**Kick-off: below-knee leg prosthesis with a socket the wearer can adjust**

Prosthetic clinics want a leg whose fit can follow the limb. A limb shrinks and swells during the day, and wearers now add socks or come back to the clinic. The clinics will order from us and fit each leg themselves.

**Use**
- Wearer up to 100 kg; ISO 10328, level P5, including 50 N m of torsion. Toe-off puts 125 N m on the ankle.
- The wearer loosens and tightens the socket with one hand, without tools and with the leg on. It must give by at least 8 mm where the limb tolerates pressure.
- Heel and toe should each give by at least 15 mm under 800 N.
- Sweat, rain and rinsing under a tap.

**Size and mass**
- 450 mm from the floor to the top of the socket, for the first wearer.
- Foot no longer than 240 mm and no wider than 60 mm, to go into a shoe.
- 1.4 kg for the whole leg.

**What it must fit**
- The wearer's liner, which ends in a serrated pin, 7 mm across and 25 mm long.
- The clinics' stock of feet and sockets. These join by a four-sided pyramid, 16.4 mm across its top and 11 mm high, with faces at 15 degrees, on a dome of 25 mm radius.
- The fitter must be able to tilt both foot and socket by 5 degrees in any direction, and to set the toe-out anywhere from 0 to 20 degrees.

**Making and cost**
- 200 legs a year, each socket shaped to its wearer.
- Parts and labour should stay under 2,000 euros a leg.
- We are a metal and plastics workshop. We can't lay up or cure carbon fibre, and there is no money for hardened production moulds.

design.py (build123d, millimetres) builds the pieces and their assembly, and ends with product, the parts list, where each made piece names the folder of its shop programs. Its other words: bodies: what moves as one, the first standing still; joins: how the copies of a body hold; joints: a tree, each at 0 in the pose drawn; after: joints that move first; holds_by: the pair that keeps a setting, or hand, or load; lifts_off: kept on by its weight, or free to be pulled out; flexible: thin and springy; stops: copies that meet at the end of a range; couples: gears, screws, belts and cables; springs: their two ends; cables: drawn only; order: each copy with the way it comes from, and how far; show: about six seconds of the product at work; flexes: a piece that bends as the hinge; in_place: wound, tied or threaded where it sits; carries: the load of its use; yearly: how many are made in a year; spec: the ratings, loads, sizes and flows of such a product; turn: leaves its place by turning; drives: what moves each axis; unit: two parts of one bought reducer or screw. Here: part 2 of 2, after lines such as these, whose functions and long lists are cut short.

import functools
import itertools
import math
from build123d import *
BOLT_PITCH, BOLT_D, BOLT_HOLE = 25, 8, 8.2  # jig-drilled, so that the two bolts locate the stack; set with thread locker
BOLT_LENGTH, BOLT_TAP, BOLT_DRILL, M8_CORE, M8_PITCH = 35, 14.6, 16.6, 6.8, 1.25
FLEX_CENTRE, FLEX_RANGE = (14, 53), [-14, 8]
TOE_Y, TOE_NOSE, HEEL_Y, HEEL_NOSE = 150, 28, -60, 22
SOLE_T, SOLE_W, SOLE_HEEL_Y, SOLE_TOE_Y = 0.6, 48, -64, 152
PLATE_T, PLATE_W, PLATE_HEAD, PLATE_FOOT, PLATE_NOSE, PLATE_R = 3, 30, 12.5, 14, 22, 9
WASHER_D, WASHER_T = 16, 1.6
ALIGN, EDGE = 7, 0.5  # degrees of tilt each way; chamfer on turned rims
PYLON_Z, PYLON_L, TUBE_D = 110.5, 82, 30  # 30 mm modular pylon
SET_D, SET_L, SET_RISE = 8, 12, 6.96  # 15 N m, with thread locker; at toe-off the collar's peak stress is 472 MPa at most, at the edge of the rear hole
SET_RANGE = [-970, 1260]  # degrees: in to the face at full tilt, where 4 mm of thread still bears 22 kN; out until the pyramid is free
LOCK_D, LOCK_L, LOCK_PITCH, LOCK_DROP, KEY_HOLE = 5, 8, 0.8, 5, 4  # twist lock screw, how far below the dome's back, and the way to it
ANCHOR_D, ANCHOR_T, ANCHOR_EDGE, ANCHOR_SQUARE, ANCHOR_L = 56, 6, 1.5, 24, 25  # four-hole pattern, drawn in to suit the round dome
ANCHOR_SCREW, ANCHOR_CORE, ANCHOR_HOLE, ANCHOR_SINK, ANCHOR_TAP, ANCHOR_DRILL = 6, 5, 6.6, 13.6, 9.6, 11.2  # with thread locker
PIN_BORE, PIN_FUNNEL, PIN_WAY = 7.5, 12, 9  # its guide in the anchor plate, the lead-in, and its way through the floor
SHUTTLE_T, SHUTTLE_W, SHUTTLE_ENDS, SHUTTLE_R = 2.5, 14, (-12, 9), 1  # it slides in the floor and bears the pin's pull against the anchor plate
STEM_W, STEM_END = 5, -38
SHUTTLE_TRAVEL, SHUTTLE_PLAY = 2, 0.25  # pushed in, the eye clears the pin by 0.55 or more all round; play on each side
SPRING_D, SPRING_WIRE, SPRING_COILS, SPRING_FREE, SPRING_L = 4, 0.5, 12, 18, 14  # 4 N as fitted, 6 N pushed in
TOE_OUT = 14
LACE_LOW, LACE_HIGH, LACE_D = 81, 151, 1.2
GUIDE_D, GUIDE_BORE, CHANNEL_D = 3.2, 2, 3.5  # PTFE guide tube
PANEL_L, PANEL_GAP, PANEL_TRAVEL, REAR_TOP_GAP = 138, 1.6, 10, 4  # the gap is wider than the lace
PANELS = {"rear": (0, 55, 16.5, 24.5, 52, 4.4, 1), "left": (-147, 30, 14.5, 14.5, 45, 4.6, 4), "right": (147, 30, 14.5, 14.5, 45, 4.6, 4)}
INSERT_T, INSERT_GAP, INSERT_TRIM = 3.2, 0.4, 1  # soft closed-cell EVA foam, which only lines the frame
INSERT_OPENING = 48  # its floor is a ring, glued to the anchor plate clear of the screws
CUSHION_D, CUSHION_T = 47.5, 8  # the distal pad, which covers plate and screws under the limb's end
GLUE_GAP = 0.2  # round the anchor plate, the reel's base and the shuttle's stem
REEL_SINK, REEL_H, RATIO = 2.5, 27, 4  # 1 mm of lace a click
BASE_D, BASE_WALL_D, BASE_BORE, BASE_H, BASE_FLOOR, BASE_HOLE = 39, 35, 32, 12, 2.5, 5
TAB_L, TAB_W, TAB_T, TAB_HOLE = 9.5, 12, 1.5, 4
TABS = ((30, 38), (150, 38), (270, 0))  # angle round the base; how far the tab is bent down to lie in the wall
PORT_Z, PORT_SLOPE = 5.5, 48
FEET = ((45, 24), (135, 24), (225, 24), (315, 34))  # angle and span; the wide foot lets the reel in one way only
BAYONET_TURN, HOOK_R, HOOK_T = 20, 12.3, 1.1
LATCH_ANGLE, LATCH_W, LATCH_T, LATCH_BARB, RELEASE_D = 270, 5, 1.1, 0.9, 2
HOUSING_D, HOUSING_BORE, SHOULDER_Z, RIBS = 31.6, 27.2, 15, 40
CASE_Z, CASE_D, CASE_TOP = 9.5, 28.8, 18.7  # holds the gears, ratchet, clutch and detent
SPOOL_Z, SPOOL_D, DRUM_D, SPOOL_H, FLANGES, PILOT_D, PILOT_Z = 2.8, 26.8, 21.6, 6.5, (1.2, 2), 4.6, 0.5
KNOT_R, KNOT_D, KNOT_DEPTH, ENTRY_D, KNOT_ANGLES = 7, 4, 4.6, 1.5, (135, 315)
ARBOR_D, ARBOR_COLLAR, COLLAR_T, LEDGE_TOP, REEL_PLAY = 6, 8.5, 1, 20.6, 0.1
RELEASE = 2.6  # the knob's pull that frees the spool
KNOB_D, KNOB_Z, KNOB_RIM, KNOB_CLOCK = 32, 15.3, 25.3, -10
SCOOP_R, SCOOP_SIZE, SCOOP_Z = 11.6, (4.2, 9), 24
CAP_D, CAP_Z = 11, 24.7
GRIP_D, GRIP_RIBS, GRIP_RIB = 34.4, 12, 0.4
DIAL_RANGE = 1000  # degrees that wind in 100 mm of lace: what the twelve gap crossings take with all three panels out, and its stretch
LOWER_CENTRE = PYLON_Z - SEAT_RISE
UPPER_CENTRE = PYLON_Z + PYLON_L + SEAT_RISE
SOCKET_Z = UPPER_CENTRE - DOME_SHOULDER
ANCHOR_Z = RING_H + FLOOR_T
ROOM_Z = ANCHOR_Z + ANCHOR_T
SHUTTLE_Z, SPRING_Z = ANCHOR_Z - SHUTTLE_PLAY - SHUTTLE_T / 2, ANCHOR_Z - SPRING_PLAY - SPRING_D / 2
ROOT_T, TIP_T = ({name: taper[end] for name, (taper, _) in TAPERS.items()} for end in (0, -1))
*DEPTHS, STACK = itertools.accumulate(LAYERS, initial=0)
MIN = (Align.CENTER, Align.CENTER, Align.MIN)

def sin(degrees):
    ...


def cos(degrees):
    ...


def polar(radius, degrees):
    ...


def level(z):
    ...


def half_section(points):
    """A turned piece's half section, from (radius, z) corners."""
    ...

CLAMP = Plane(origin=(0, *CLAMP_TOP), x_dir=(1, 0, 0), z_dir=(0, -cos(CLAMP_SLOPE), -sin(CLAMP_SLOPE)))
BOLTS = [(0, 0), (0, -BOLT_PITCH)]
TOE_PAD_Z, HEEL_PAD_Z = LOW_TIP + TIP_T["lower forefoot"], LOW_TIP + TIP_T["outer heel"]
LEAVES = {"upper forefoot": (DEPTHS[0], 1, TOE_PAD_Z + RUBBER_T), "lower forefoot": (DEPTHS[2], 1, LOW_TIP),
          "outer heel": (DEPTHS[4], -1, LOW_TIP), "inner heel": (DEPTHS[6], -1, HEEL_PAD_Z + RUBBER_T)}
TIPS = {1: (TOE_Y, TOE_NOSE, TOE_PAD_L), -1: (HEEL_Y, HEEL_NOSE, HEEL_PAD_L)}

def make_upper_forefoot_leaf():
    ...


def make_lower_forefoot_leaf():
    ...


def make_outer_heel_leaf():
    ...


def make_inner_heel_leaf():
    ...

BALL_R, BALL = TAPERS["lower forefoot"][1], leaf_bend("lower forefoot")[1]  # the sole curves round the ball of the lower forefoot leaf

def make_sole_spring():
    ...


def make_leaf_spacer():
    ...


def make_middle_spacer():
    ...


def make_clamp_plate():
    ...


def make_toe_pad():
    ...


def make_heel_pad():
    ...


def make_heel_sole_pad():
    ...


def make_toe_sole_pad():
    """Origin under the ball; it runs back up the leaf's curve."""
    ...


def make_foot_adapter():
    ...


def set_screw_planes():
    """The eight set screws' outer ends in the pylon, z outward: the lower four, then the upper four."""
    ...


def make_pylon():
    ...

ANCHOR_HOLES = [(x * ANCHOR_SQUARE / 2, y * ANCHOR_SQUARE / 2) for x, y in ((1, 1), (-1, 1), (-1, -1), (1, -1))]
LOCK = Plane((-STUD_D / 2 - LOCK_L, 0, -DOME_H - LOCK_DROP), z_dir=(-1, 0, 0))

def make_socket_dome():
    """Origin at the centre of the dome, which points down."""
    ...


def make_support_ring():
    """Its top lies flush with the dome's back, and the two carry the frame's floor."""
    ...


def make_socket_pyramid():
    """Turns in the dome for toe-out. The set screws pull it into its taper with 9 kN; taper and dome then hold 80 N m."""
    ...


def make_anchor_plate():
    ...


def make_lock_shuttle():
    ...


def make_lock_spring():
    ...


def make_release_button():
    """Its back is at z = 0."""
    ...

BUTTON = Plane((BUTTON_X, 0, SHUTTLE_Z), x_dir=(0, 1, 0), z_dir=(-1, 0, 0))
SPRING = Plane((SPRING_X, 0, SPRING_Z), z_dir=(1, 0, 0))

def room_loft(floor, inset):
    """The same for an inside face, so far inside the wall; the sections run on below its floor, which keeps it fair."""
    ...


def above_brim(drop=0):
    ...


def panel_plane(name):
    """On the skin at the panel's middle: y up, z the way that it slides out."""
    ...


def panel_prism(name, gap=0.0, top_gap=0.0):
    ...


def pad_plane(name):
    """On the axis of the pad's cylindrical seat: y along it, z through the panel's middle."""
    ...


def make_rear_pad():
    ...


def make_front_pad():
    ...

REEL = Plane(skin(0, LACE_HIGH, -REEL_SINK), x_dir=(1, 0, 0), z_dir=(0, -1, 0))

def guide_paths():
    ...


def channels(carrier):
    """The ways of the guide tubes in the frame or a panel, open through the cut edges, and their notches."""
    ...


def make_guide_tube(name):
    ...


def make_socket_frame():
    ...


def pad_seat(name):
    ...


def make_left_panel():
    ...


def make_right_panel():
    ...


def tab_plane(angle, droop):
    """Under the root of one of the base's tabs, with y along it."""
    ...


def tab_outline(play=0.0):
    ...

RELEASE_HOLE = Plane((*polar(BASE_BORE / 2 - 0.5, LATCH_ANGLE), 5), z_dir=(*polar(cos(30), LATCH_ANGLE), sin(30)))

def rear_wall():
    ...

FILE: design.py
def make_rear_panel():
    with BuildPart() as panel:
        add(rear_wall())
        split(bisect_by=REEL.offset(BASE_H), keep=Keep.BOTTOM)
        add(panel_prism("rear"), mode=Mode.INTERSECT)
        add(pad_seat("rear"), mode=Mode.SUBTRACT)
        for tab in TABS:
            extrude(REEL.location * tab_plane(*tab).offset(TAB_T).location * tab_outline(GLUE_GAP), 20, dir=-REEL.z_dir, mode=Mode.SUBTRACT)
        with Locations(REEL.offset(BASE_FLOOR + 0.1)):
            Cylinder(BASE_D / 2 + GLUE_GAP, 20, align=(Align.CENTER, Align.CENTER, Align.MAX), mode=Mode.SUBTRACT)
        with Locations(REEL):
            Cylinder(BASE_WALL_D / 2 + GLUE_GAP, REEL_H, align=MIN, mode=Mode.SUBTRACT)
        for ways in channels("rear"):
            add(ways, mode=Mode.SUBTRACT)
        with Locations(REEL.location * RELEASE_HOLE.location):
            Cylinder(RELEASE_D / 2, 15, align=MIN, mode=Mode.SUBTRACT)
    return panel.part


def insert_outside():
    return room_loft(ROOM_Z, INSERT_GAP)


def insert_room():
    return room_loft(ROOM_Z + INSERT_T, INSERT_GAP + INSERT_T)


def make_flexible_insert():
    """Formed smooth to the limb, and drawn so. The pads meet it up to 8 mm before the panels are flush, and then press it in; the limb stretches it out after them."""
    with BuildPart() as insert:
        add(insert_outside())
        add(insert_room(), mode=Mode.SUBTRACT)
        add(above_brim(INSERT_TRIM), mode=Mode.SUBTRACT)
        with Locations(level(ROOM_Z)):
            Cylinder(INSERT_OPENING / 2, INSERT_T, align=MIN, mode=Mode.SUBTRACT)
    return insert.part.solids().sort_by(SortBy.VOLUME)[-1]


def make_distal_pad():
    return make_ring(CUSHION_D, PIN_FUNNEL, CUSHION_T)


# ================================================================ Reel (bought; its gears, ratchet, clutch and detent are not drawn)
def sector(inner, outer, start, end):
    with BuildSketch() as ring:
        with BuildLine():
            for radius in (inner, outer):
                CenterArc((0, 0), radius, start, end - start)
            for angle in (start, end):
                Line(polar(inner, angle), polar(outer, angle))
        make_face()
    return ring.sketch


def make_spool():
    """Its pilot runs in the base."""
    flange, drum, pilot, top = SPOOL_D / 2, DRUM_D / 2, PILOT_D / 2, SPOOL_Z + SPOOL_H
    low, high = SPOOL_Z + FLANGES[0], top - FLANGES[1]
    with BuildPart() as spool:
        revolve(half_section([(0, PILOT_Z), (pilot - EDGE, PILOT_Z), (pilot, PILOT_Z + EDGE), (pilot, SPOOL_Z), (flange, SPOOL_Z), (flange, low), (drum, low),
                              (drum, high), (flange, high), (flange, top), (0, top)]), Axis.Z)
        for angle in KNOT_ANGLES:  # a small entry and a recess for each knot
            with Locations((*polar(KNOT_R, angle), SPOOL_Z)):
                Cylinder(KNOT_D / 2, KNOT_DEPTH, align=MIN, mode=Mode.SUBTRACT)
            with Locations(Plane((*polar(KNOT_R, angle), PORT_Z), z_dir=(*polar(1, angle), 0))):
                Cylinder(ENTRY_D / 2, flange, align=MIN, mode=Mode.SUBTRACT)
    return spool.part


def make_sun_gear():
    """The reducer's input: the knob slides on its arbor, up to the upper collar."""
    arbor, collar, stop = ARBOR_D / 2, ARBOR_COLLAR / 2, LEDGE_TOP + RELEASE
    with BuildPart() as sun:
        revolve(half_section([(0, CASE_Z), (collar, CASE_Z), (collar, CASE_Z + COLLAR_T), (arbor, CASE_Z + COLLAR_T), (arbor, stop), (collar, stop),
                              (collar, stop + COLLAR_T), (0, stop + COLLAR_T)]), Axis.Z)
    return sun.part


def make_reel_base():
    inner, outer = HOUSING_BORE / 2 - 0.2, BASE_BORE / 2
    with BuildPart() as base:
        Cylinder(BASE_D / 2, BASE_FLOOR, align=MIN)
        for plane in (tab_plane(*tab) for tab in TABS):
            with BuildSketch(plane):
                add(tab_outline())
                with Locations((0, TAB_L / 2)):
                    Circle(TAB_HOLE / 2, mode=Mode.SUBTRACT)
            extrude(amount=TAB_T, dir=plane.z_dir)
        Cylinder(BASE_WALL_D / 2, BASE_H, align=MIN)
        revolve(half_section([(0, BASE_FLOOR), (outer, BASE_FLOOR), (outer, BASE_H - 0.5), (outer + 0.5, BASE_H), (0, BASE_H)]), Axis.Z, mode=Mode.SUBTRACT)
        Hole(BASE_HOLE / 2)
        with Locations((0, 7), (0, -7)):  # drains
            Hole(1.5)
        for foot, span in FEET:  # bayonet: slot, entry, and the room under the ledge
            entry, stop = foot - BAYONET_TURN - span / 2 - 2, foot + span / 2  # the lace's pull keeps each foot on its stop
            extrude(sector(inner, outer, entry, stop), BASE_FLOOR, dir=(0, 0, 1), mode=Mode.SUBTRACT)
            extrude(sector(HOOK_R - 0.3, outer, entry, entry + span + 3.5), BASE_FLOOR, dir=(0, 0, 1), mode=Mode.SUBTRACT)
            extrude(sector(HOOK_R - 0.3, outer, entry, stop), HOOK_T + 0.4, dir=(0, 0, 1), mode=Mode.SUBTRACT)
        extrude(level(BASE_FLOOR + 0.3) * sector(inner, BASE_WALL_D / 2 + 0.1, LATCH_ANGLE - 8.5, LATCH_ANGLE + 8.5), 3.5, dir=(0, 0, 1), mode=Mode.SUBTRACT)
        with Locations(RELEASE_HOLE):
            Cylinder(RELEASE_D / 2, 10, align=MIN, mode=Mode.SUBTRACT)
        for side in (-1, 1):  # opposed lace ports
            with Locations(Plane((side * outer, 0, PORT_Z), z_dir=(side * cos(PORT_SLOPE), 0, -sin(PORT_SLOPE)))):
                Cylinder(CHANNEL_D / 2 + 0.1, 11, mode=Mode.SUBTRACT)
    return base.part


def make_reel_housing():
    outer, bore, case, arbor, collar = HOUSING_D / 2, HOUSING_BORE / 2, CASE_D / 2, ARBOR_D / 2 + REEL_PLAY, ARBOR_COLLAR / 2 + REEL_PLAY
    seat = CASE_Z + COLLAR_T + REEL_PLAY
    with BuildPart() as housing:
        revolve(half_section([(bore, BASE_FLOOR), (outer, BASE_FLOOR), (outer, SHOULDER_Z), (case, SHOULDER_Z), (case, CASE_TOP), (arbor, CASE_TOP), (arbor, seat),
                              (collar, seat), (collar, CASE_Z), (bore, CASE_Z)]), Axis.Z)
        with BuildSketch(level(BASE_H + 0.3)):  # finger ribs
            with PolarLocations(outer + 0.2, RIBS):
                Circle(0.55)
        extrude(amount=SHOULDER_Z - BASE_H, mode=Mode.SUBTRACT)
        for foot, span in FEET:
            extrude(level(0.1) * sector(bore, outer, foot - span / 2, foot + span / 2), BASE_FLOOR, dir=(0, 0, 1))
            extrude(level(0.1) * sector(HOOK_R, bore, foot - span / 2, foot + span / 2), HOOK_T, dir=(0, 0, 1))
        for port in (0, 180):  # lace windows, long enough for the bayonet's twist
            extrude(sector(bore - 1, outer + 1, port - 20, port + 12 + BAYONET_TURN), PORT_Z + 2, dir=(0, 0, 1), mode=Mode.SUBTRACT)
        half = math.degrees(LATCH_W / 2 / outer)
        for start in (-half - 3, half):  # the tab that locks the bayonet
            extrude(sector(bore - 1, outer + 1, LATCH_ANGLE + start, LATCH_ANGLE + start + 3), CASE_Z, dir=(0, 0, 1), mode=Mode.SUBTRACT)
        extrude(sector(bore - 1, outer - LATCH_T, LATCH_ANGLE - half, LATCH_ANGLE + half), CASE_Z, dir=(0, 0, 1), mode=Mode.SUBTRACT)
        for rise, reach in ((0.6, 0.1), (1.6, LATCH_BARB), (3, LATCH_BARB)):  # its barb, ramped for the push and for the twist
            with BuildSketch(level(BASE_FLOOR + rise)):
                Polygon(polar(outer - 0.3, LATCH_ANGLE - 6), polar(outer + reach, LATCH_ANGLE - 6), polar(outer + reach, LATCH_ANGLE - 3),
                        polar(outer - 0.3, LATCH_ANGLE + 6), align=None)
        loft(ruled=True)
    return housing.part


def crown(radius):
    """Height of the knob's domed face."""
    return REEL_H - (REEL_H - KNOB_RIM) * (radius / (KNOB_D / 2)) ** 2


def make_knob():
    r, skirt, cap, guide, well = KNOB_D / 2, CASE_D / 2 + 0.25, CAP_D / 2, ARBOR_D / 2 + REEL_PLAY, ARBOR_COLLAR / 2 + 0.3
    with BuildPart() as knob:
        with BuildSketch(Plane.XZ):
            with BuildLine():
                Polyline((cap, crown(cap)), (cap, CAP_Z), (well, CAP_Z), (well, LEDGE_TOP), (guide, LEDGE_TOP), (guide, CASE_TOP), (skirt, CASE_TOP),
                         (skirt, KNOB_Z + 0.4), (skirt + 0.4, KNOB_Z), (r, KNOB_Z), (r, KNOB_RIM))
                ThreePointArc((r, KNOB_RIM), (SCOOP_R, crown(SCOOP_R)), (cap, crown(cap)))
            make_face()
        revolve(axis=Axis.Z)
        with BuildSketch(level(SCOOP_Z)):  # three scoops between the spokes
            with PolarLocations(SCOOP_R, 3, 60):
                Ellipse(*SCOOP_SIZE)
            Circle(r - 1, mode=Mode.INTERSECT)
        extrude(amount=REEL_H, mode=Mode.SUBTRACT)
    return knob.part


def make_knob_cap():
    r = CAP_D / 2
    with BuildPart() as cap:
        with BuildSketch(Plane.XZ):
            with BuildLine():
                Polyline((0, REEL_H), (0, CAP_Z), (r, CAP_Z), (r, crown(r) - 0.3))
                RadiusArc((r, crown(r) - 0.3), (r / 2, REEL_H), -CAP_D)
                Line((r / 2, REEL_H), (0, REEL_H))
            make_face()
        revolve(axis=Axis.Z)
    return cap.part


def make_knob_grip():
    inner, outer = KNOB_D / 2, GRIP_D / 2
    with BuildPart() as grip:
        with BuildSketch(level(KNOB_Z)):
            Circle(outer)
            for k in range(GRIP_RIBS):
                add(sector(inner, outer + GRIP_RIB, 360 * k / GRIP_RIBS - 6, 360 * k / GRIP_RIBS + 6))
        extrude(amount=KNOB_RIM - KNOB_Z)
        rib = outer + GRIP_RIB + 0.1
        revolve(half_section([(inner, KNOB_Z), (rib, KNOB_Z), (rib, KNOB_RIM - 2.5), (outer - 0.4, KNOB_RIM), (inner, KNOB_RIM)]), Axis.Z, mode=Mode.INTERSECT)
    return grip.part


# ================================================================ Bought pieces
TIP_RATIO = 0.85  # a screw's flat point, over its diameter


def make_screw(d, length, head=None, key=0.0, key_depth=0.0):
    """head: (radius, z) corners from the shank's top to the head's top."""
    head = head or [(d / 2, 0)]
    tip = d * (1 - TIP_RATIO) / 2
    with BuildPart() as screw:
        revolve(half_section([(0, -length), (d / 2 - tip, -length), (d / 2, tip - length), *head, (0, head[-1][1])]), Axis.Z)
        with BuildSketch(level(head[-1][1])):
            RegularPolygon(key / 2, 6, major_radius=False)
        extrude(amount=-key_depth, mode=Mode.SUBTRACT)
    return screw.part


def make_ring(outside, bore, height, z=0.0):
    with BuildPart() as ring:
        with BuildSketch(level(z)):
            Circle(outside / 2)
            Circle(bore / 2, mode=Mode.SUBTRACT)
        extrude(amount=height)
    return ring.part


# ================================================================ Places
SOCKET = Location((0, 0, SOCKET_Z), (0, 0, TOE_OUT))
DOME = Location((0, 0, UPPER_CENTRE), (0, 0, TOE_OUT))
REEL_AT = SOCKET * REEL.location
WORKS = REEL_AT * Rot(0, 0, KNOB_CLOCK)
SET_SCREWS = [Pos(0, 0, PYLON_Z) * plane.location for plane in set_screw_planes()]

if __name__ == "__main__":
    spacer, front_pad = make_leaf_spacer(), make_front_pad()
    foot_bolt = make_screw(BOLT_D, BOLT_LENGTH, [(4, 0), (6.5, 0), (6.5, 4.4), (5.9, 5)], 5, 3.8)
    set_screw = make_screw(SET_D, SET_L, None, 4, 4.7)
    anchor_screw = make_screw(ANCHOR_SCREW, ANCHOR_L, [(3, -3.72), (6.72, 0)], 4, 2.6)
    washer = make_ring(WASHER_D, 8.4, WASHER_T)
    assembly = Compound(children=[
        Location() * make_foot_adapter(),  # Foot adapter-1
        Location() * make_upper_forefoot_leaf(),  # Upper forefoot leaf-1
        Location() * make_lower_forefoot_leaf(),  # Lower forefoot leaf-1
        Location() * make_outer_heel_leaf(),  # Outer heel leaf-1
        Location() * make_inner_heel_leaf(),  # Inner heel leaf-1
        Location() * make_sole_spring(),  # Sole spring-1
        *[CLAMP.offset(depth).location * spacer for depth in (DEPTHS[1], DEPTHS[5])],  # Leaf spacer
        CLAMP.offset(DEPTHS[3]).location * make_middle_spacer(),  # Middle spacer-1
        CLAMP.offset(STACK).location * make_clamp_plate(),  # Clamp plate-1
        *[CLAMP.location * Pos(x, y, STACK + PLATE_T) * washer for x, y in BOLTS],  # Foot washer
        *[CLAMP.location * Pos(x, y, STACK + PLATE_T + WASHER_T) * foot_bolt for x, y in BOLTS],  # Foot bolt
        Location((0, TOE_Y, TOE_PAD_Z)) * make_toe_pad(),  # Toe pad-1
        Location((0, HEEL_Y, HEEL_PAD_Z), (0, 0, 180)) * make_heel_pad(),  # Heel pad-1
        Location((0, BALL.X, SOLE_T)) * make_toe_sole_pad(),  # Toe sole pad-1
        Location((0, HEEL_Y, SOLE_T), (0, 0, 180)) * make_heel_sole_pad(),  # Heel sole pad-1
        Location((0, 0, PYLON_Z)) * make_pylon(),  # Pylon-1
        *[place * set_screw for place in SET_SCREWS],  # Set screw
        Location((0, 0, UPPER_CENTRE)) * make_socket_pyramid(),  # Socket pyramid-1
        DOME * make_socket_dome(),  # Socket dome-1
        DOME * LOCK.location * make_screw(LOCK_D, LOCK_L, None, 2.5, 3.1),  # Twist lock screw-1
        SOCKET * make_support_ring(),  # Support ring-1
        SOCKET * Pos(0, 0, ANCHOR_Z) * make_anchor_plate(),  # Anchor plate-1
        *[SOCKET * Pos(x, y, ROOM_Z - 0.08) * anchor_screw for x, y in ANCHOR_HOLES],  # Anchor screw
        SOCKET * Pos(0, 0, SHUTTLE_Z - SHUTTLE_T / 2) * make_lock_shuttle(),  # Lock shuttle-1
        SOCKET * SPRING.location * make_lock_spring(),  # Lock spring-1
        SOCKET * BUTTON.location * make_release_button(),  # Release button-1
        SOCKET * Pos(0, 0, ROOM_Z) * make_distal_pad(),  # Distal pad-1
        SOCKET * make_socket_frame(),  # Socket frame-1
        SOCKET * make_flexible_insert(),  # Flexible insert-1
        SOCKET * make_rear_panel(),  # Rear panel-1
        SOCKET * make_left_panel(),  # Left panel-1
        SOCKET * make_right_panel(),  # Right panel-1
        SOCKET * pad_plane("rear").location * make_rear_pad(),  # Rear pad-1
        *[SOCKET * pad_plane(name).location * front_pad for name in ("left", "right")],  # Front pad
        SOCKET * make_guide_tube("left port"),  # Left port tube-1
        SOCKET * make_guide_tube("left upper"),  # Left upper tube-1
        SOCKET * make_guide_tube("left panel upper"),  # Left panel upper tube-1
        SOCKET * make_guide_tube("shin upper"),  # Shin upper tube-1
        SOCKET * make_guide_tube("right panel upper"),  # Right panel upper tube-1
        SOCKET * make_guide_tube("front turn"),  # Front turn tube-1
        SOCKET * make_guide_tube("right panel lower"),  # Right panel lower tube-1
        SOCKET * make_guide_tube("shin lower"),  # Shin lower tube-1
        SOCKET * make_guide_tube("left panel lower"),  # Left panel lower tube-1
        SOCKET * make_guide_tube("left lower"),  # Left lower tube-1
        SOCKET * make_guide_tube("rear panel lower"),  # Rear panel lower tube-1
        SOCKET * make_guide_tube("rear turn"),  # Rear turn tube-1
        SOCKET * make_guide_tube("right port"),  # Right port tube-1
        REEL_AT * make_reel_base(),  # Reel base-1
        REEL_AT * make_reel_housing(),  # Reel housing-1
        WORKS * make_spool(),  # Spool-1
        WORKS * make_sun_gear(),  # Sun gear-1
        WORKS * make_knob(),  # Knob-1
        WORKS * make_knob_grip(),  # Knob grip-1
        WORKS * make_knob_cap(),  # Knob cap-1
    ])


# ================================================================ Product
def point_of(place, x=0.0, y=0.0, z=0.0):
    return [round(v, 3) for v in (place * Pos(x, y, z)).position]


def axis_of(place, sign=1):
    return [round(sign * v, 5) for v in Plane(place).z_dir]


def copies(name, count):
    return [f"{name}-{k + 1}" for k in range(count)]


def made(name, material, finish, **more):
    return {name: {"folder": name.lower().replace(" ", "_"), "material": material, "finish": finish, **more}}


def tube_name(route):
    return f"{route.capitalize()} tube"


def tubes_in(carrier):
    return [f"{tube_name(route)}-1" for route, (owner, _) in guide_paths().items() if owner == carrier]


def leaf_spring(name):
    """From the upper bolt to the pad at its tip."""
    depth, heading, underside = LEAVES[name]
    tip_y, _, pad = TIPS[heading]
    return {"copy": f"{name.capitalize()} leaf-1", "from": ["ankle", point_of(CLAMP.location, z=depth + ROOT_T[name] / 2)],
            "to": ["foot", [0, tip_y - heading * pad / 2, underside + TIP_T[name] / 2]]}


def locking(screw, tilt):
    """The degrees at which a set screw's tip meets its pyramid's face, with the pyramid turned by tilt about x against the pylon."""
    centre = LOWER_CENTRE if screw < 4 else UPPER_CENTRE
    place = Plane(SET_SCREWS[screw])
    tip = place.from_local_coords((0, 0, -SET_L)) - Vector(0, 0, centre)
    normal = place.z_dir.rotate(Axis.X, tilt)
    edge = TIP_RATIO * SET_D / 2 * normal.cross(place.z_dir).length
    return math.ceil((tip.dot(place.z_dir) + edge - tip.dot(normal)) / normal.dot(place.z_dir) * 360 / M8_PITCH)


def lace_points():
    """From the drum through all thirteen tubes, and back to the drum."""
    body = {"frame": "socket", "rear": "rear panel", "left": "left panel", "right": "right panel"}
    wound, points = (DRUM_D + LACE_D) / 2, []
    for owner, path in guide_paths().values():
        count = max(round(path.length / 10), 1)
        for k in range(count + 1):
            place = SOCKET * Plane(path @ (k / count), z_dir=path % (k / count)).location
            points.append([body[owner], point_of(place), axis_of(place)])
    leave = math.degrees(math.acos(wound / (BASE_BORE / 2)))
    ends = [REEL_AT * Plane((*polar(wound, port - leave), PORT_Z), z_dir=(*polar(1, port - leave + 90), 0)).location for port in (180, 0)]
    return [["spool", point_of(ends[0]), axis_of(ends[0])], *points, ["spool", point_of(ends[1]), axis_of(ends[1], -1)]]


OUT, IN, UP, DOWN, UNDER_CLAMP = axis_of(REEL_AT), axis_of(REEL_AT, -1), [0, 0, 1], [0, 0, -1], axis_of(CLAMP.location)
SLIDES = {name: SOCKET * panel_plane(name).location for name in PANELS}
CARRIERS = {"frame": "Socket frame-1", **{name: f"{name.capitalize()} panel-1" for name in PANELS}}
CARBON, LEAF = "#2b2b2d paint", "#3b3c3a paint"
ALLOY, TITANIUM, HARD_STEEL, SPRING_STEEL = "aluminium 7075-T6", "titanium grade 5", "stainless steel 420", "spring steel"
PUSH = axis_of(SOCKET * SPRING.location)
REEL_UNIT = "RevoFit2 lace reel (Boa high-power): 4:1 planetary gearbox with ratchet and pull release, 890 N of lace pull"
LOWER_FREE, UPPER_FREE = ({f"set screw {k}": SET_RANGE[1] for k in range(first, first + 4)} for first in (1, 5))
# a loose receiver can turn further on its dome, but its screws lock only square to the pyramid's faces
TILT = {"tilt": [-ALIGN, ALIGN], "lean": [-ALIGN, ALIGN], "turn": [-3, 3]}
TILTED_AWAY = [{**{name: turn for name, turn in free.items() if name != f"set screw {first + k}"}, f"{end} alignment.{way}": sign * ALIGN}
               for end, free, first in (("lower", LOWER_FREE, 1), ("upper", UPPER_FREE, 5)) for k, (way, sign) in enumerate((("tilt", 1), ("lean", 1), ("tilt", -1), ("lean", -1)))]
SHOW_LEAN = 4

product = {
    "name": "Adjustable-socket transtibial prosthesis",
    "yearly": 200,
    "pieces": {
        **made("Foot adapter", TITANIUM, "#dedcd8 paint"),  # its pyramid's root sees 435 MPa at most at toe-off (125 N m), preload and notch counted, and swings 105 MPa each way
        **made("Upper forefoot leaf", SPRING_STEEL, LEAF), **made("Lower forefoot leaf", SPRING_STEEL, LEAF),
        **made("Outer heel leaf", SPRING_STEEL, LEAF), **made("Inner heel leaf", SPRING_STEEL, LEAF),
        **made("Sole spring", "stainless spring steel 301", LEAF),
        **made("Leaf spacer", "aluminium 6061-T6", "aluminium"),
        **made("Middle spacer", "aluminium 6061-T6", LEAF),
        **made("Clamp plate", ALLOY, "aluminium"),
        **made("Toe pad", "rubber CR", "black rubber"), **made("Heel pad", "rubber CR", "black rubber"),
        **made("Toe sole pad", "rubber CR", "black rubber"), **made("Heel sole pad", "rubber CR", "black rubber"),
        "Foot washer": {"bought": "ISO7089 M8", "finish": "stainless steel"},
        "Foot bolt": {"bought": "low head cap screw DIN 7984 M8x35, stainless A4-70", "material": "stainless steel 316", "finish": "stainless steel", "grams": 17,
                      "threads": [{"male": True, "d": BOLT_D, "pitch": M8_PITCH, "from": [0, 0, 0], "to": [0, 0, -BOLT_LENGTH]}]},
        **made("Pylon", ALLOY, "aluminium"),  # polished and clear anodised
        **made("Socket pyramid", TITANIUM, "stainless steel"),  # its neck is the foot pyramid's; left bare, it looks like steel
        **made("Socket dome", ALLOY, "aluminium"), **made("Support ring", ALLOY, CARBON),  # the dome's taper is hard anodised, or the titanium would gall in it
        "Set screw": {"bought": "ISO4026 M8x12", "material": "alloy steel 45H", "finish": "#8b8d8f paint"},  # zinc-flake coated; stainless ones could strip at 15 N m
        "Twist lock screw": {"bought": "ISO4026 M5x8", "finish": "stainless steel"},
        **made("Anchor plate", ALLOY, "aluminium"),
        "Anchor screw": {"bought": "ISO10642 M6x25", "finish": "stainless steel"},
        **made("Lock shuttle", HARD_STEEL, "stainless steel"), **made("Lock spring", "stainless steel 304", "stainless steel"),
        **made("Release button", "PA12", CARBON),
        **made("Socket frame", "PA12", CARBON), **made("Rear panel", "PA12", CARBON), **made("Left panel", "PA12", CARBON), **made("Right panel", "PA12", CARBON),
        **made("Flexible insert", "foam", "#3a3a3c plastic"), **made("Distal pad", "foam", "#303030 plastic"),
        **made("Rear pad", "foam", "#303030 plastic"), **made("Front pad", "foam", "#303030 plastic"),
        **{tube_name(route): {"bought": f"lace guide tube 3.2 x 2, PTFE liner in a resin-absorbing sheath, {path.length:.0f} long", "material": "PA6", "finish": "white plastic", "flexible": True}
           for route, (_, path) in guide_paths().items()},
        # the kit weighs 55 g with its 1.8 m of tube and 2.1 m of lace
        "Reel base": {"bought": "RevoFit2 lamination base, 39 mm", "material": "PA6", "finish": "black plastic", "grams": 6},
        **{name: {"bought": REEL_UNIT, "material": material, "finish": finish, "grams": grams} for name, material, finish, grams in (
            ("Reel housing", "PA6-GF30", "#242426 plastic", 14), ("Spool", "acetal (POM)", "white plastic", 4), ("Sun gear", HARD_STEEL, "stainless steel", 3),
            ("Knob", "PA6", "#77787a plastic", 8), ("Knob grip", "TPE", "#4c4d50 plastic", 1.5), ("Knob cap", "PA6", "#9a9b9d plastic", 0.5))},
    },
    "bodies": {
        "foot": ["Sole spring-1", "Toe sole pad-1", "Heel sole pad-1", "Toe pad-1", "Heel pad-1", *[f"{name.capitalize()} leaf-1" for name in LEAVES]],
        "ankle": ["Foot adapter-1", *copies("Leaf spacer", 2), "Middle spacer-1", "Clamp plate-1", *copies("Foot washer", 2), *copies("Foot bolt", 2)],
        "pylon": ["Pylon-1"],
        **{f"set screw {k}": [f"Set screw-{k}"] for k in range(1, 9)},
        "pyramid": ["Socket pyramid-1"],
        "socket": ["Socket frame-1", "Socket dome-1", "Support ring-1", "Anchor plate-1", *copies("Anchor screw", 4), "Lock spring-1", "Flexible insert-1", "Distal pad-1",
                   *tubes_in("frame")],
        "shuttle": ["Lock shuttle-1", "Release button-1"],
        "twist lock": ["Twist lock screw-1"],
        "rear panel": ["Rear panel-1", "Rear pad-1", "Reel base-1", "Reel housing-1", *tubes_in("rear")],
        "left panel": ["Left panel-1", "Front pad-1", *tubes_in("left")],
        "right panel": ["Right panel-1", "Front pad-2", *tubes_in("right")],
        "spool": ["Spool-1"],
        "sun": ["Sun gear-1"],
        "knob": ["Knob-1", "Knob grip-1", "Knob cap-1"],
    },
    "joins": [
        # the pads are bonded to bare, blasted and primed steel
        ["Toe sole pad-1", "Sole spring-1", "glue"], ["Toe sole pad-1", "Lower forefoot leaf-1", "glue"],
        ["Toe pad-1", "Lower forefoot leaf-1", "glue"], ["Toe pad-1", "Upper forefoot leaf-1", "glue"],
        ["Heel sole pad-1", "Sole spring-1", "glue"], ["Heel sole pad-1", "Outer heel leaf-1", "glue"],
        ["Heel pad-1", "Outer heel leaf-1", "glue"], ["Heel pad-1", "Inner heel leaf-1", "glue"],
        ["Support ring-1", "Socket dome-1", "glue"], ["Release button-1", "Lock shuttle-1", "glue"],
        ["Flexible insert-1", "Anchor plate-1", "glue"], ["Distal pad-1", "Anchor plate-1", "glue"],  # the pad is self-adhesive, and peels off to reach the screws
        ["Rear pad-1", "Rear panel-1", "glue"], ["Front pad-1", "Left panel-1", "glue"], ["Front pad-2", "Right panel-1", "glue"],
        ["Reel base-1", "Rear panel-1", "glue"], ["Reel housing-1", "Reel base-1", "snap"],
        *[[tube, carrier, "glue"] for owner, carrier in CARRIERS.items() for tube in tubes_in(owner)],
    ],
    "joints": [
        {"name": "heel and toe flex", "type": "hinge", "on": "foot", "moves": "ankle", "at": [0, *FLEX_CENTRE], "axis": [-1, 0, 0], "range": FLEX_RANGE,
         "flexes": "Lower forefoot leaf-1"},
        # a receiver is locked by its four screws; only while all four are backed off does it rest loose on its dome
        {"name": "lower alignment", "type": "ball", "on": "ankle", "moves": "pylon", "at": [0, 0, LOWER_CENTRE], "axis": UP, "range": TILT,
         "after": LOWER_FREE, "lifts_off": True, "holds_by": ["Set screw-1", "Foot adapter-1"]},

        # a screw runs in past its middle place once the pyramid is tilted away from it
        *[{"name": f"set screw {k + 1}", "type": "screw", "on": "pylon", "moves": f"set screw {k + 1}", "at": point_of(place), "axis": axis_of(place),
           "pitch": M8_PITCH, "range": SET_RANGE, "after": TILTED_AWAY[k]} for k, place in enumerate(SET_SCREWS)],
        {"name": "upper alignment", "type": "ball", "on": "pylon", "moves": "pyramid", "at": [0, 0, UPPER_CENTRE], "axis": UP, "range": TILT,
         "after": UPPER_FREE, "lifts_off": True, "holds_by": ["Set screw-5", "Socket pyramid-1"]},
        {"name": "twist", "type": "hinge", "on": "pyramid", "moves": "socket", "at": [0, 0, UPPER_CENTRE], "axis": UP,
         "after": {**UPPER_FREE, "twist lock": 360}, "holds_by": ["Twist lock screw-1", "Socket pyramid-1"]},
        {"name": "twist lock", "type": "screw", "on": "socket", "moves": "twist lock", "at": point_of(DOME * LOCK.location), "axis": axis_of(DOME * LOCK.location),
         "pitch": LOCK_PITCH, "range": [0, 360]},
        # the liner's pin clicks down through the shuttle's eye; only the button lets it out again
        {"name": "pin release", "type": "slide", "on": "socket", "moves": "shuttle", "at": point_of(SOCKET, z=SHUTTLE_Z), "axis": PUSH, "range": [0, SHUTTLE_TRAVEL]},
        # a panel floats on the lace, with no guide but its window; the limb pushes it out
        *[{"name": f"{name} panel", "type": "slide", "on": "socket", "moves": f"{name} panel", "at": point_of(place), "axis": axis_of(place), "range": [0, PANEL_TRAVEL]}
          for name, place in SLIDES.items()],
        # pushed in, the knob winds clockwise for as long as there is slack; pulled out, it stands still while the sun runs back
        {"name": "dial", "type": "hinge", "on": "rear panel", "moves": "sun", "at": point_of(REEL_AT, z=CASE_Z), "axis": OUT, "range": [0, DIAL_RANGE],
         "holds_by": ["Sun gear-1", "Reel housing-1"]},
        {"name": "dial release", "type": "slide", "on": "sun", "moves": "knob", "at": point_of(REEL_AT, z=CASE_TOP), "axis": OUT, "range": [0, RELEASE],
         "holds_by": ["Knob-1", "Sun gear-1"]},
        {"name": "spool", "type": "hinge", "on": "rear panel", "moves": "spool", "at": point_of(REEL_AT, z=PORT_Z), "axis": OUT},
    ],
    "stops": [{"joint": "dial release", "at": RELEASE, "between": ["Knob-1", "Sun gear-1"]},
              {"joint": "dial release", "at": 0, "between": ["Knob-1", "Reel housing-1"]},
              {"joint": "pin release", "at": 0, "between": ["Lock shuttle-1", "Socket frame-1"]},
              {"joint": "pin release", "at": SHUTTLE_TRAVEL, "between": ["Release button-1", "Socket frame-1"]}],
    "couples": [
        {"follows": "spool", "drive": "dial", "ratio": 1 / RATIO, "between": ["Spool-1", "Sun gear-1"], "unit": True},
        # the lace wraps the drum and evens out between the panels
        *[{"follows": f"{name} panel", "drive": "spool", "ratio": PANEL_TRAVEL * RATIO / DIAL_RANGE, "cable": True} for name in PANELS],
    ],
    "springs": [*[leaf_spring(name) for name in LEAVES if name != "lower forefoot"],
                {"copy": "Lock spring-1", "from": ["shuttle", point_of(SOCKET * SPRING.location)], "to": ["socket", point_of(SOCKET * SPRING.location, z=SPRING_L)]}],
    "drives": [],  # passive: the wearer's hand and weight move every axis
    # No electrics. The one cable is the braided polyethylene lace, rated 2.4 kN; both ends are knotted in the spool.
    "cables": [{"d": LACE_D, "finish": "light grey plastic", "through": lace_points()}],
    "order": [
        {"put": ["Foot adapter-1"]},
        {"put": ["Upper forefoot leaf-1"], "from": UNDER_CLAMP, "travel": 60},
        {"put": ["Leaf spacer-1", "Toe pad-1"], "from": DOWN, "travel": 110},
        {"put": ["Lower forefoot leaf-1"], "from": DOWN, "travel": 110},
        {"put": ["Middle spacer-1"], "from": UNDER_CLAMP, "travel": 60},
        {"put": ["Outer heel leaf-1"], "from": [0, -1, 0], "travel": 70},
        {"put": ["Leaf spacer-2"], "from": [0, -1, 0], "travel": 90},
        {"put": ["Heel pad-1"], "from": [0, -1, 0.2], "travel": 50},
        {"put": ["Inner heel leaf-1"], "from": [0, -1, 0.2], "travel": 90},
        {"put": ["Clamp plate-1"], "from": [0, -1, 0], "travel": 80},
        {"put": copies("Foot washer", 2), "from": [0, -1, 0], "travel": 70},
        {"put": copies("Foot bolt", 2), "path": [[0, -27, -27], [0, -60, 0]]},
        {"put": ["Toe sole pad-1", "Heel sole pad-1"], "from": DOWN, "travel": 20},
        {"put": ["Sole spring-1"], "from": DOWN, "travel": 30},
        {"put": ["Pylon-1"], "from": UP, "travel": 30},
        *[{"put": [f"Set screw-{k + 1}"], "from": axis_of(SET_SCREWS[k]), "travel": 20} for k in range(4)],
        {"group": "socket", "steps": [
            {"put": ["Socket dome-1"]},
            {"put": ["Socket pyramid-1"], "from": UP, "travel": 40},
            {"put": ["Twist lock screw-1"], "from": axis_of(DOME * LOCK.location), "travel": 15},
            {"put": ["Support ring-1"], "from": UP, "travel": 20},
            {"put": ["Socket frame-1"], "from": UP, "travel": 20},
            {"put": ["Lock shuttle-1"], "path": [[(-STEM_END - ANCHOR_D / 2 + ANCHOR_EDGE) * v for v in PUSH], [0, 0, 250]]},
            {"put": ["Lock spring-1"], "from": UP, "travel": 250},
            {"put": ["Release button-1"], "from": axis_of(SOCKET * BUTTON.location), "travel": 15},
            {"put": ["Anchor plate-1"], "from": UP, "travel": 250},
            {"put": copies("Anchor screw", 4), "from": UP, "travel": 260},
            {"put": tubes_in("frame"), "in_place": "threaded"},
            {"put": ["Flexible insert-1"], "from": [*polar(0.025, 90 + TOE_OUT), 1], "travel": 240},
            {"put": ["Distal pad-1"], "from": UP, "travel": 240}]},
        {"put": ["@socket"], "from": UP, "travel": 30},
        *[{"put": [f"Set screw-{k + 1}"], "from": axis_of(SET_SCREWS[k]), "travel": 20} for k in range(4, 8)],
        *[step for name, pad in (("left", "Front pad-1"), ("right", "Front pad-2")) for step in (
            {"group": f"{name} panel", "steps": [{"put": [f"{name.capitalize()} panel-1"]}, {"put": tubes_in(name), "in_place": "threaded"},
                                                 {"put": [pad], "from": axis_of(SLIDES[name], -1), "travel": 30}]},
            {"put": [f"@{name} panel"], "from": axis_of(SLIDES[name]), "travel": 40})],
        {"group": "rear panel", "steps": [
            {"put": ["Rear panel-1"]},
            {"put": ["Reel base-1"], "from": IN, "travel": 30},
            {"put": tubes_in("rear"), "in_place": "threaded"},
            {"put": ["Rear pad-1"], "from": IN, "travel": 30}]},
        {"put": ["@rear panel"], "from": OUT, "travel": 40},
        {"put": ["Reel housing-1", "Spool-1", "Sun gear-1", "Knob-1", "Knob grip-1", "Knob cap-1"],
         "turn": {"at": point_of(REEL_AT), "axis": OUT, "angle": -BAYONET_TURN}, "from": OUT, "travel": 25},
    ],
    "show": [
        {"move": {"pin release": SHUTTLE_TRAVEL}, "seconds": 0.2},
        {"move": {"dial release": RELEASE}, "seconds": 0.4},
        {"move": {"dial": DIAL_RANGE}, "seconds": 0.7},
        {"move": {"dial release": 0, "pin release": 0}, "seconds": 0.4},
        {"move": {"dial": 0}, "seconds": 1.5},
        {"move": {**LOWER_FREE, **UPPER_FREE, "twist lock": 360}, "seconds": 0.4},
        {"move": {"lower alignment.tilt": 6, "upper alignment.tilt": -6, "twist": -25}, "seconds": 0.5},
        {"move": {"lower alignment.tilt": 0, "upper alignment.tilt": 0, "twist": 0, "lower alignment.lean": SHOW_LEAN, "upper alignment.lean": -SHOW_LEAN}, "seconds": 0.5},
        {"move": {**{f"set screw {k + 1}": locking(k, SHOW_LEAN) for k in range(8)}, "twist lock": 0}, "seconds": 0.5},
        {"move": {"heel and toe flex": -5}, "seconds": 0.5},
        {"move": {"heel and toe flex": 6}, "seconds": 0.6},
        {"move": {"heel and toe flex": 0}, "seconds": 0.3},
    ],
    "carries": [{"on": ["Anchor plate-1"], "newtons": 1000}],
    "spec": {"grams": 1400, "size": [None, None, 450],
             "loads": [{"joint": "dial", "newton_metres": 2.5}]},  # 890 N of pull on the lace's two ends together
}
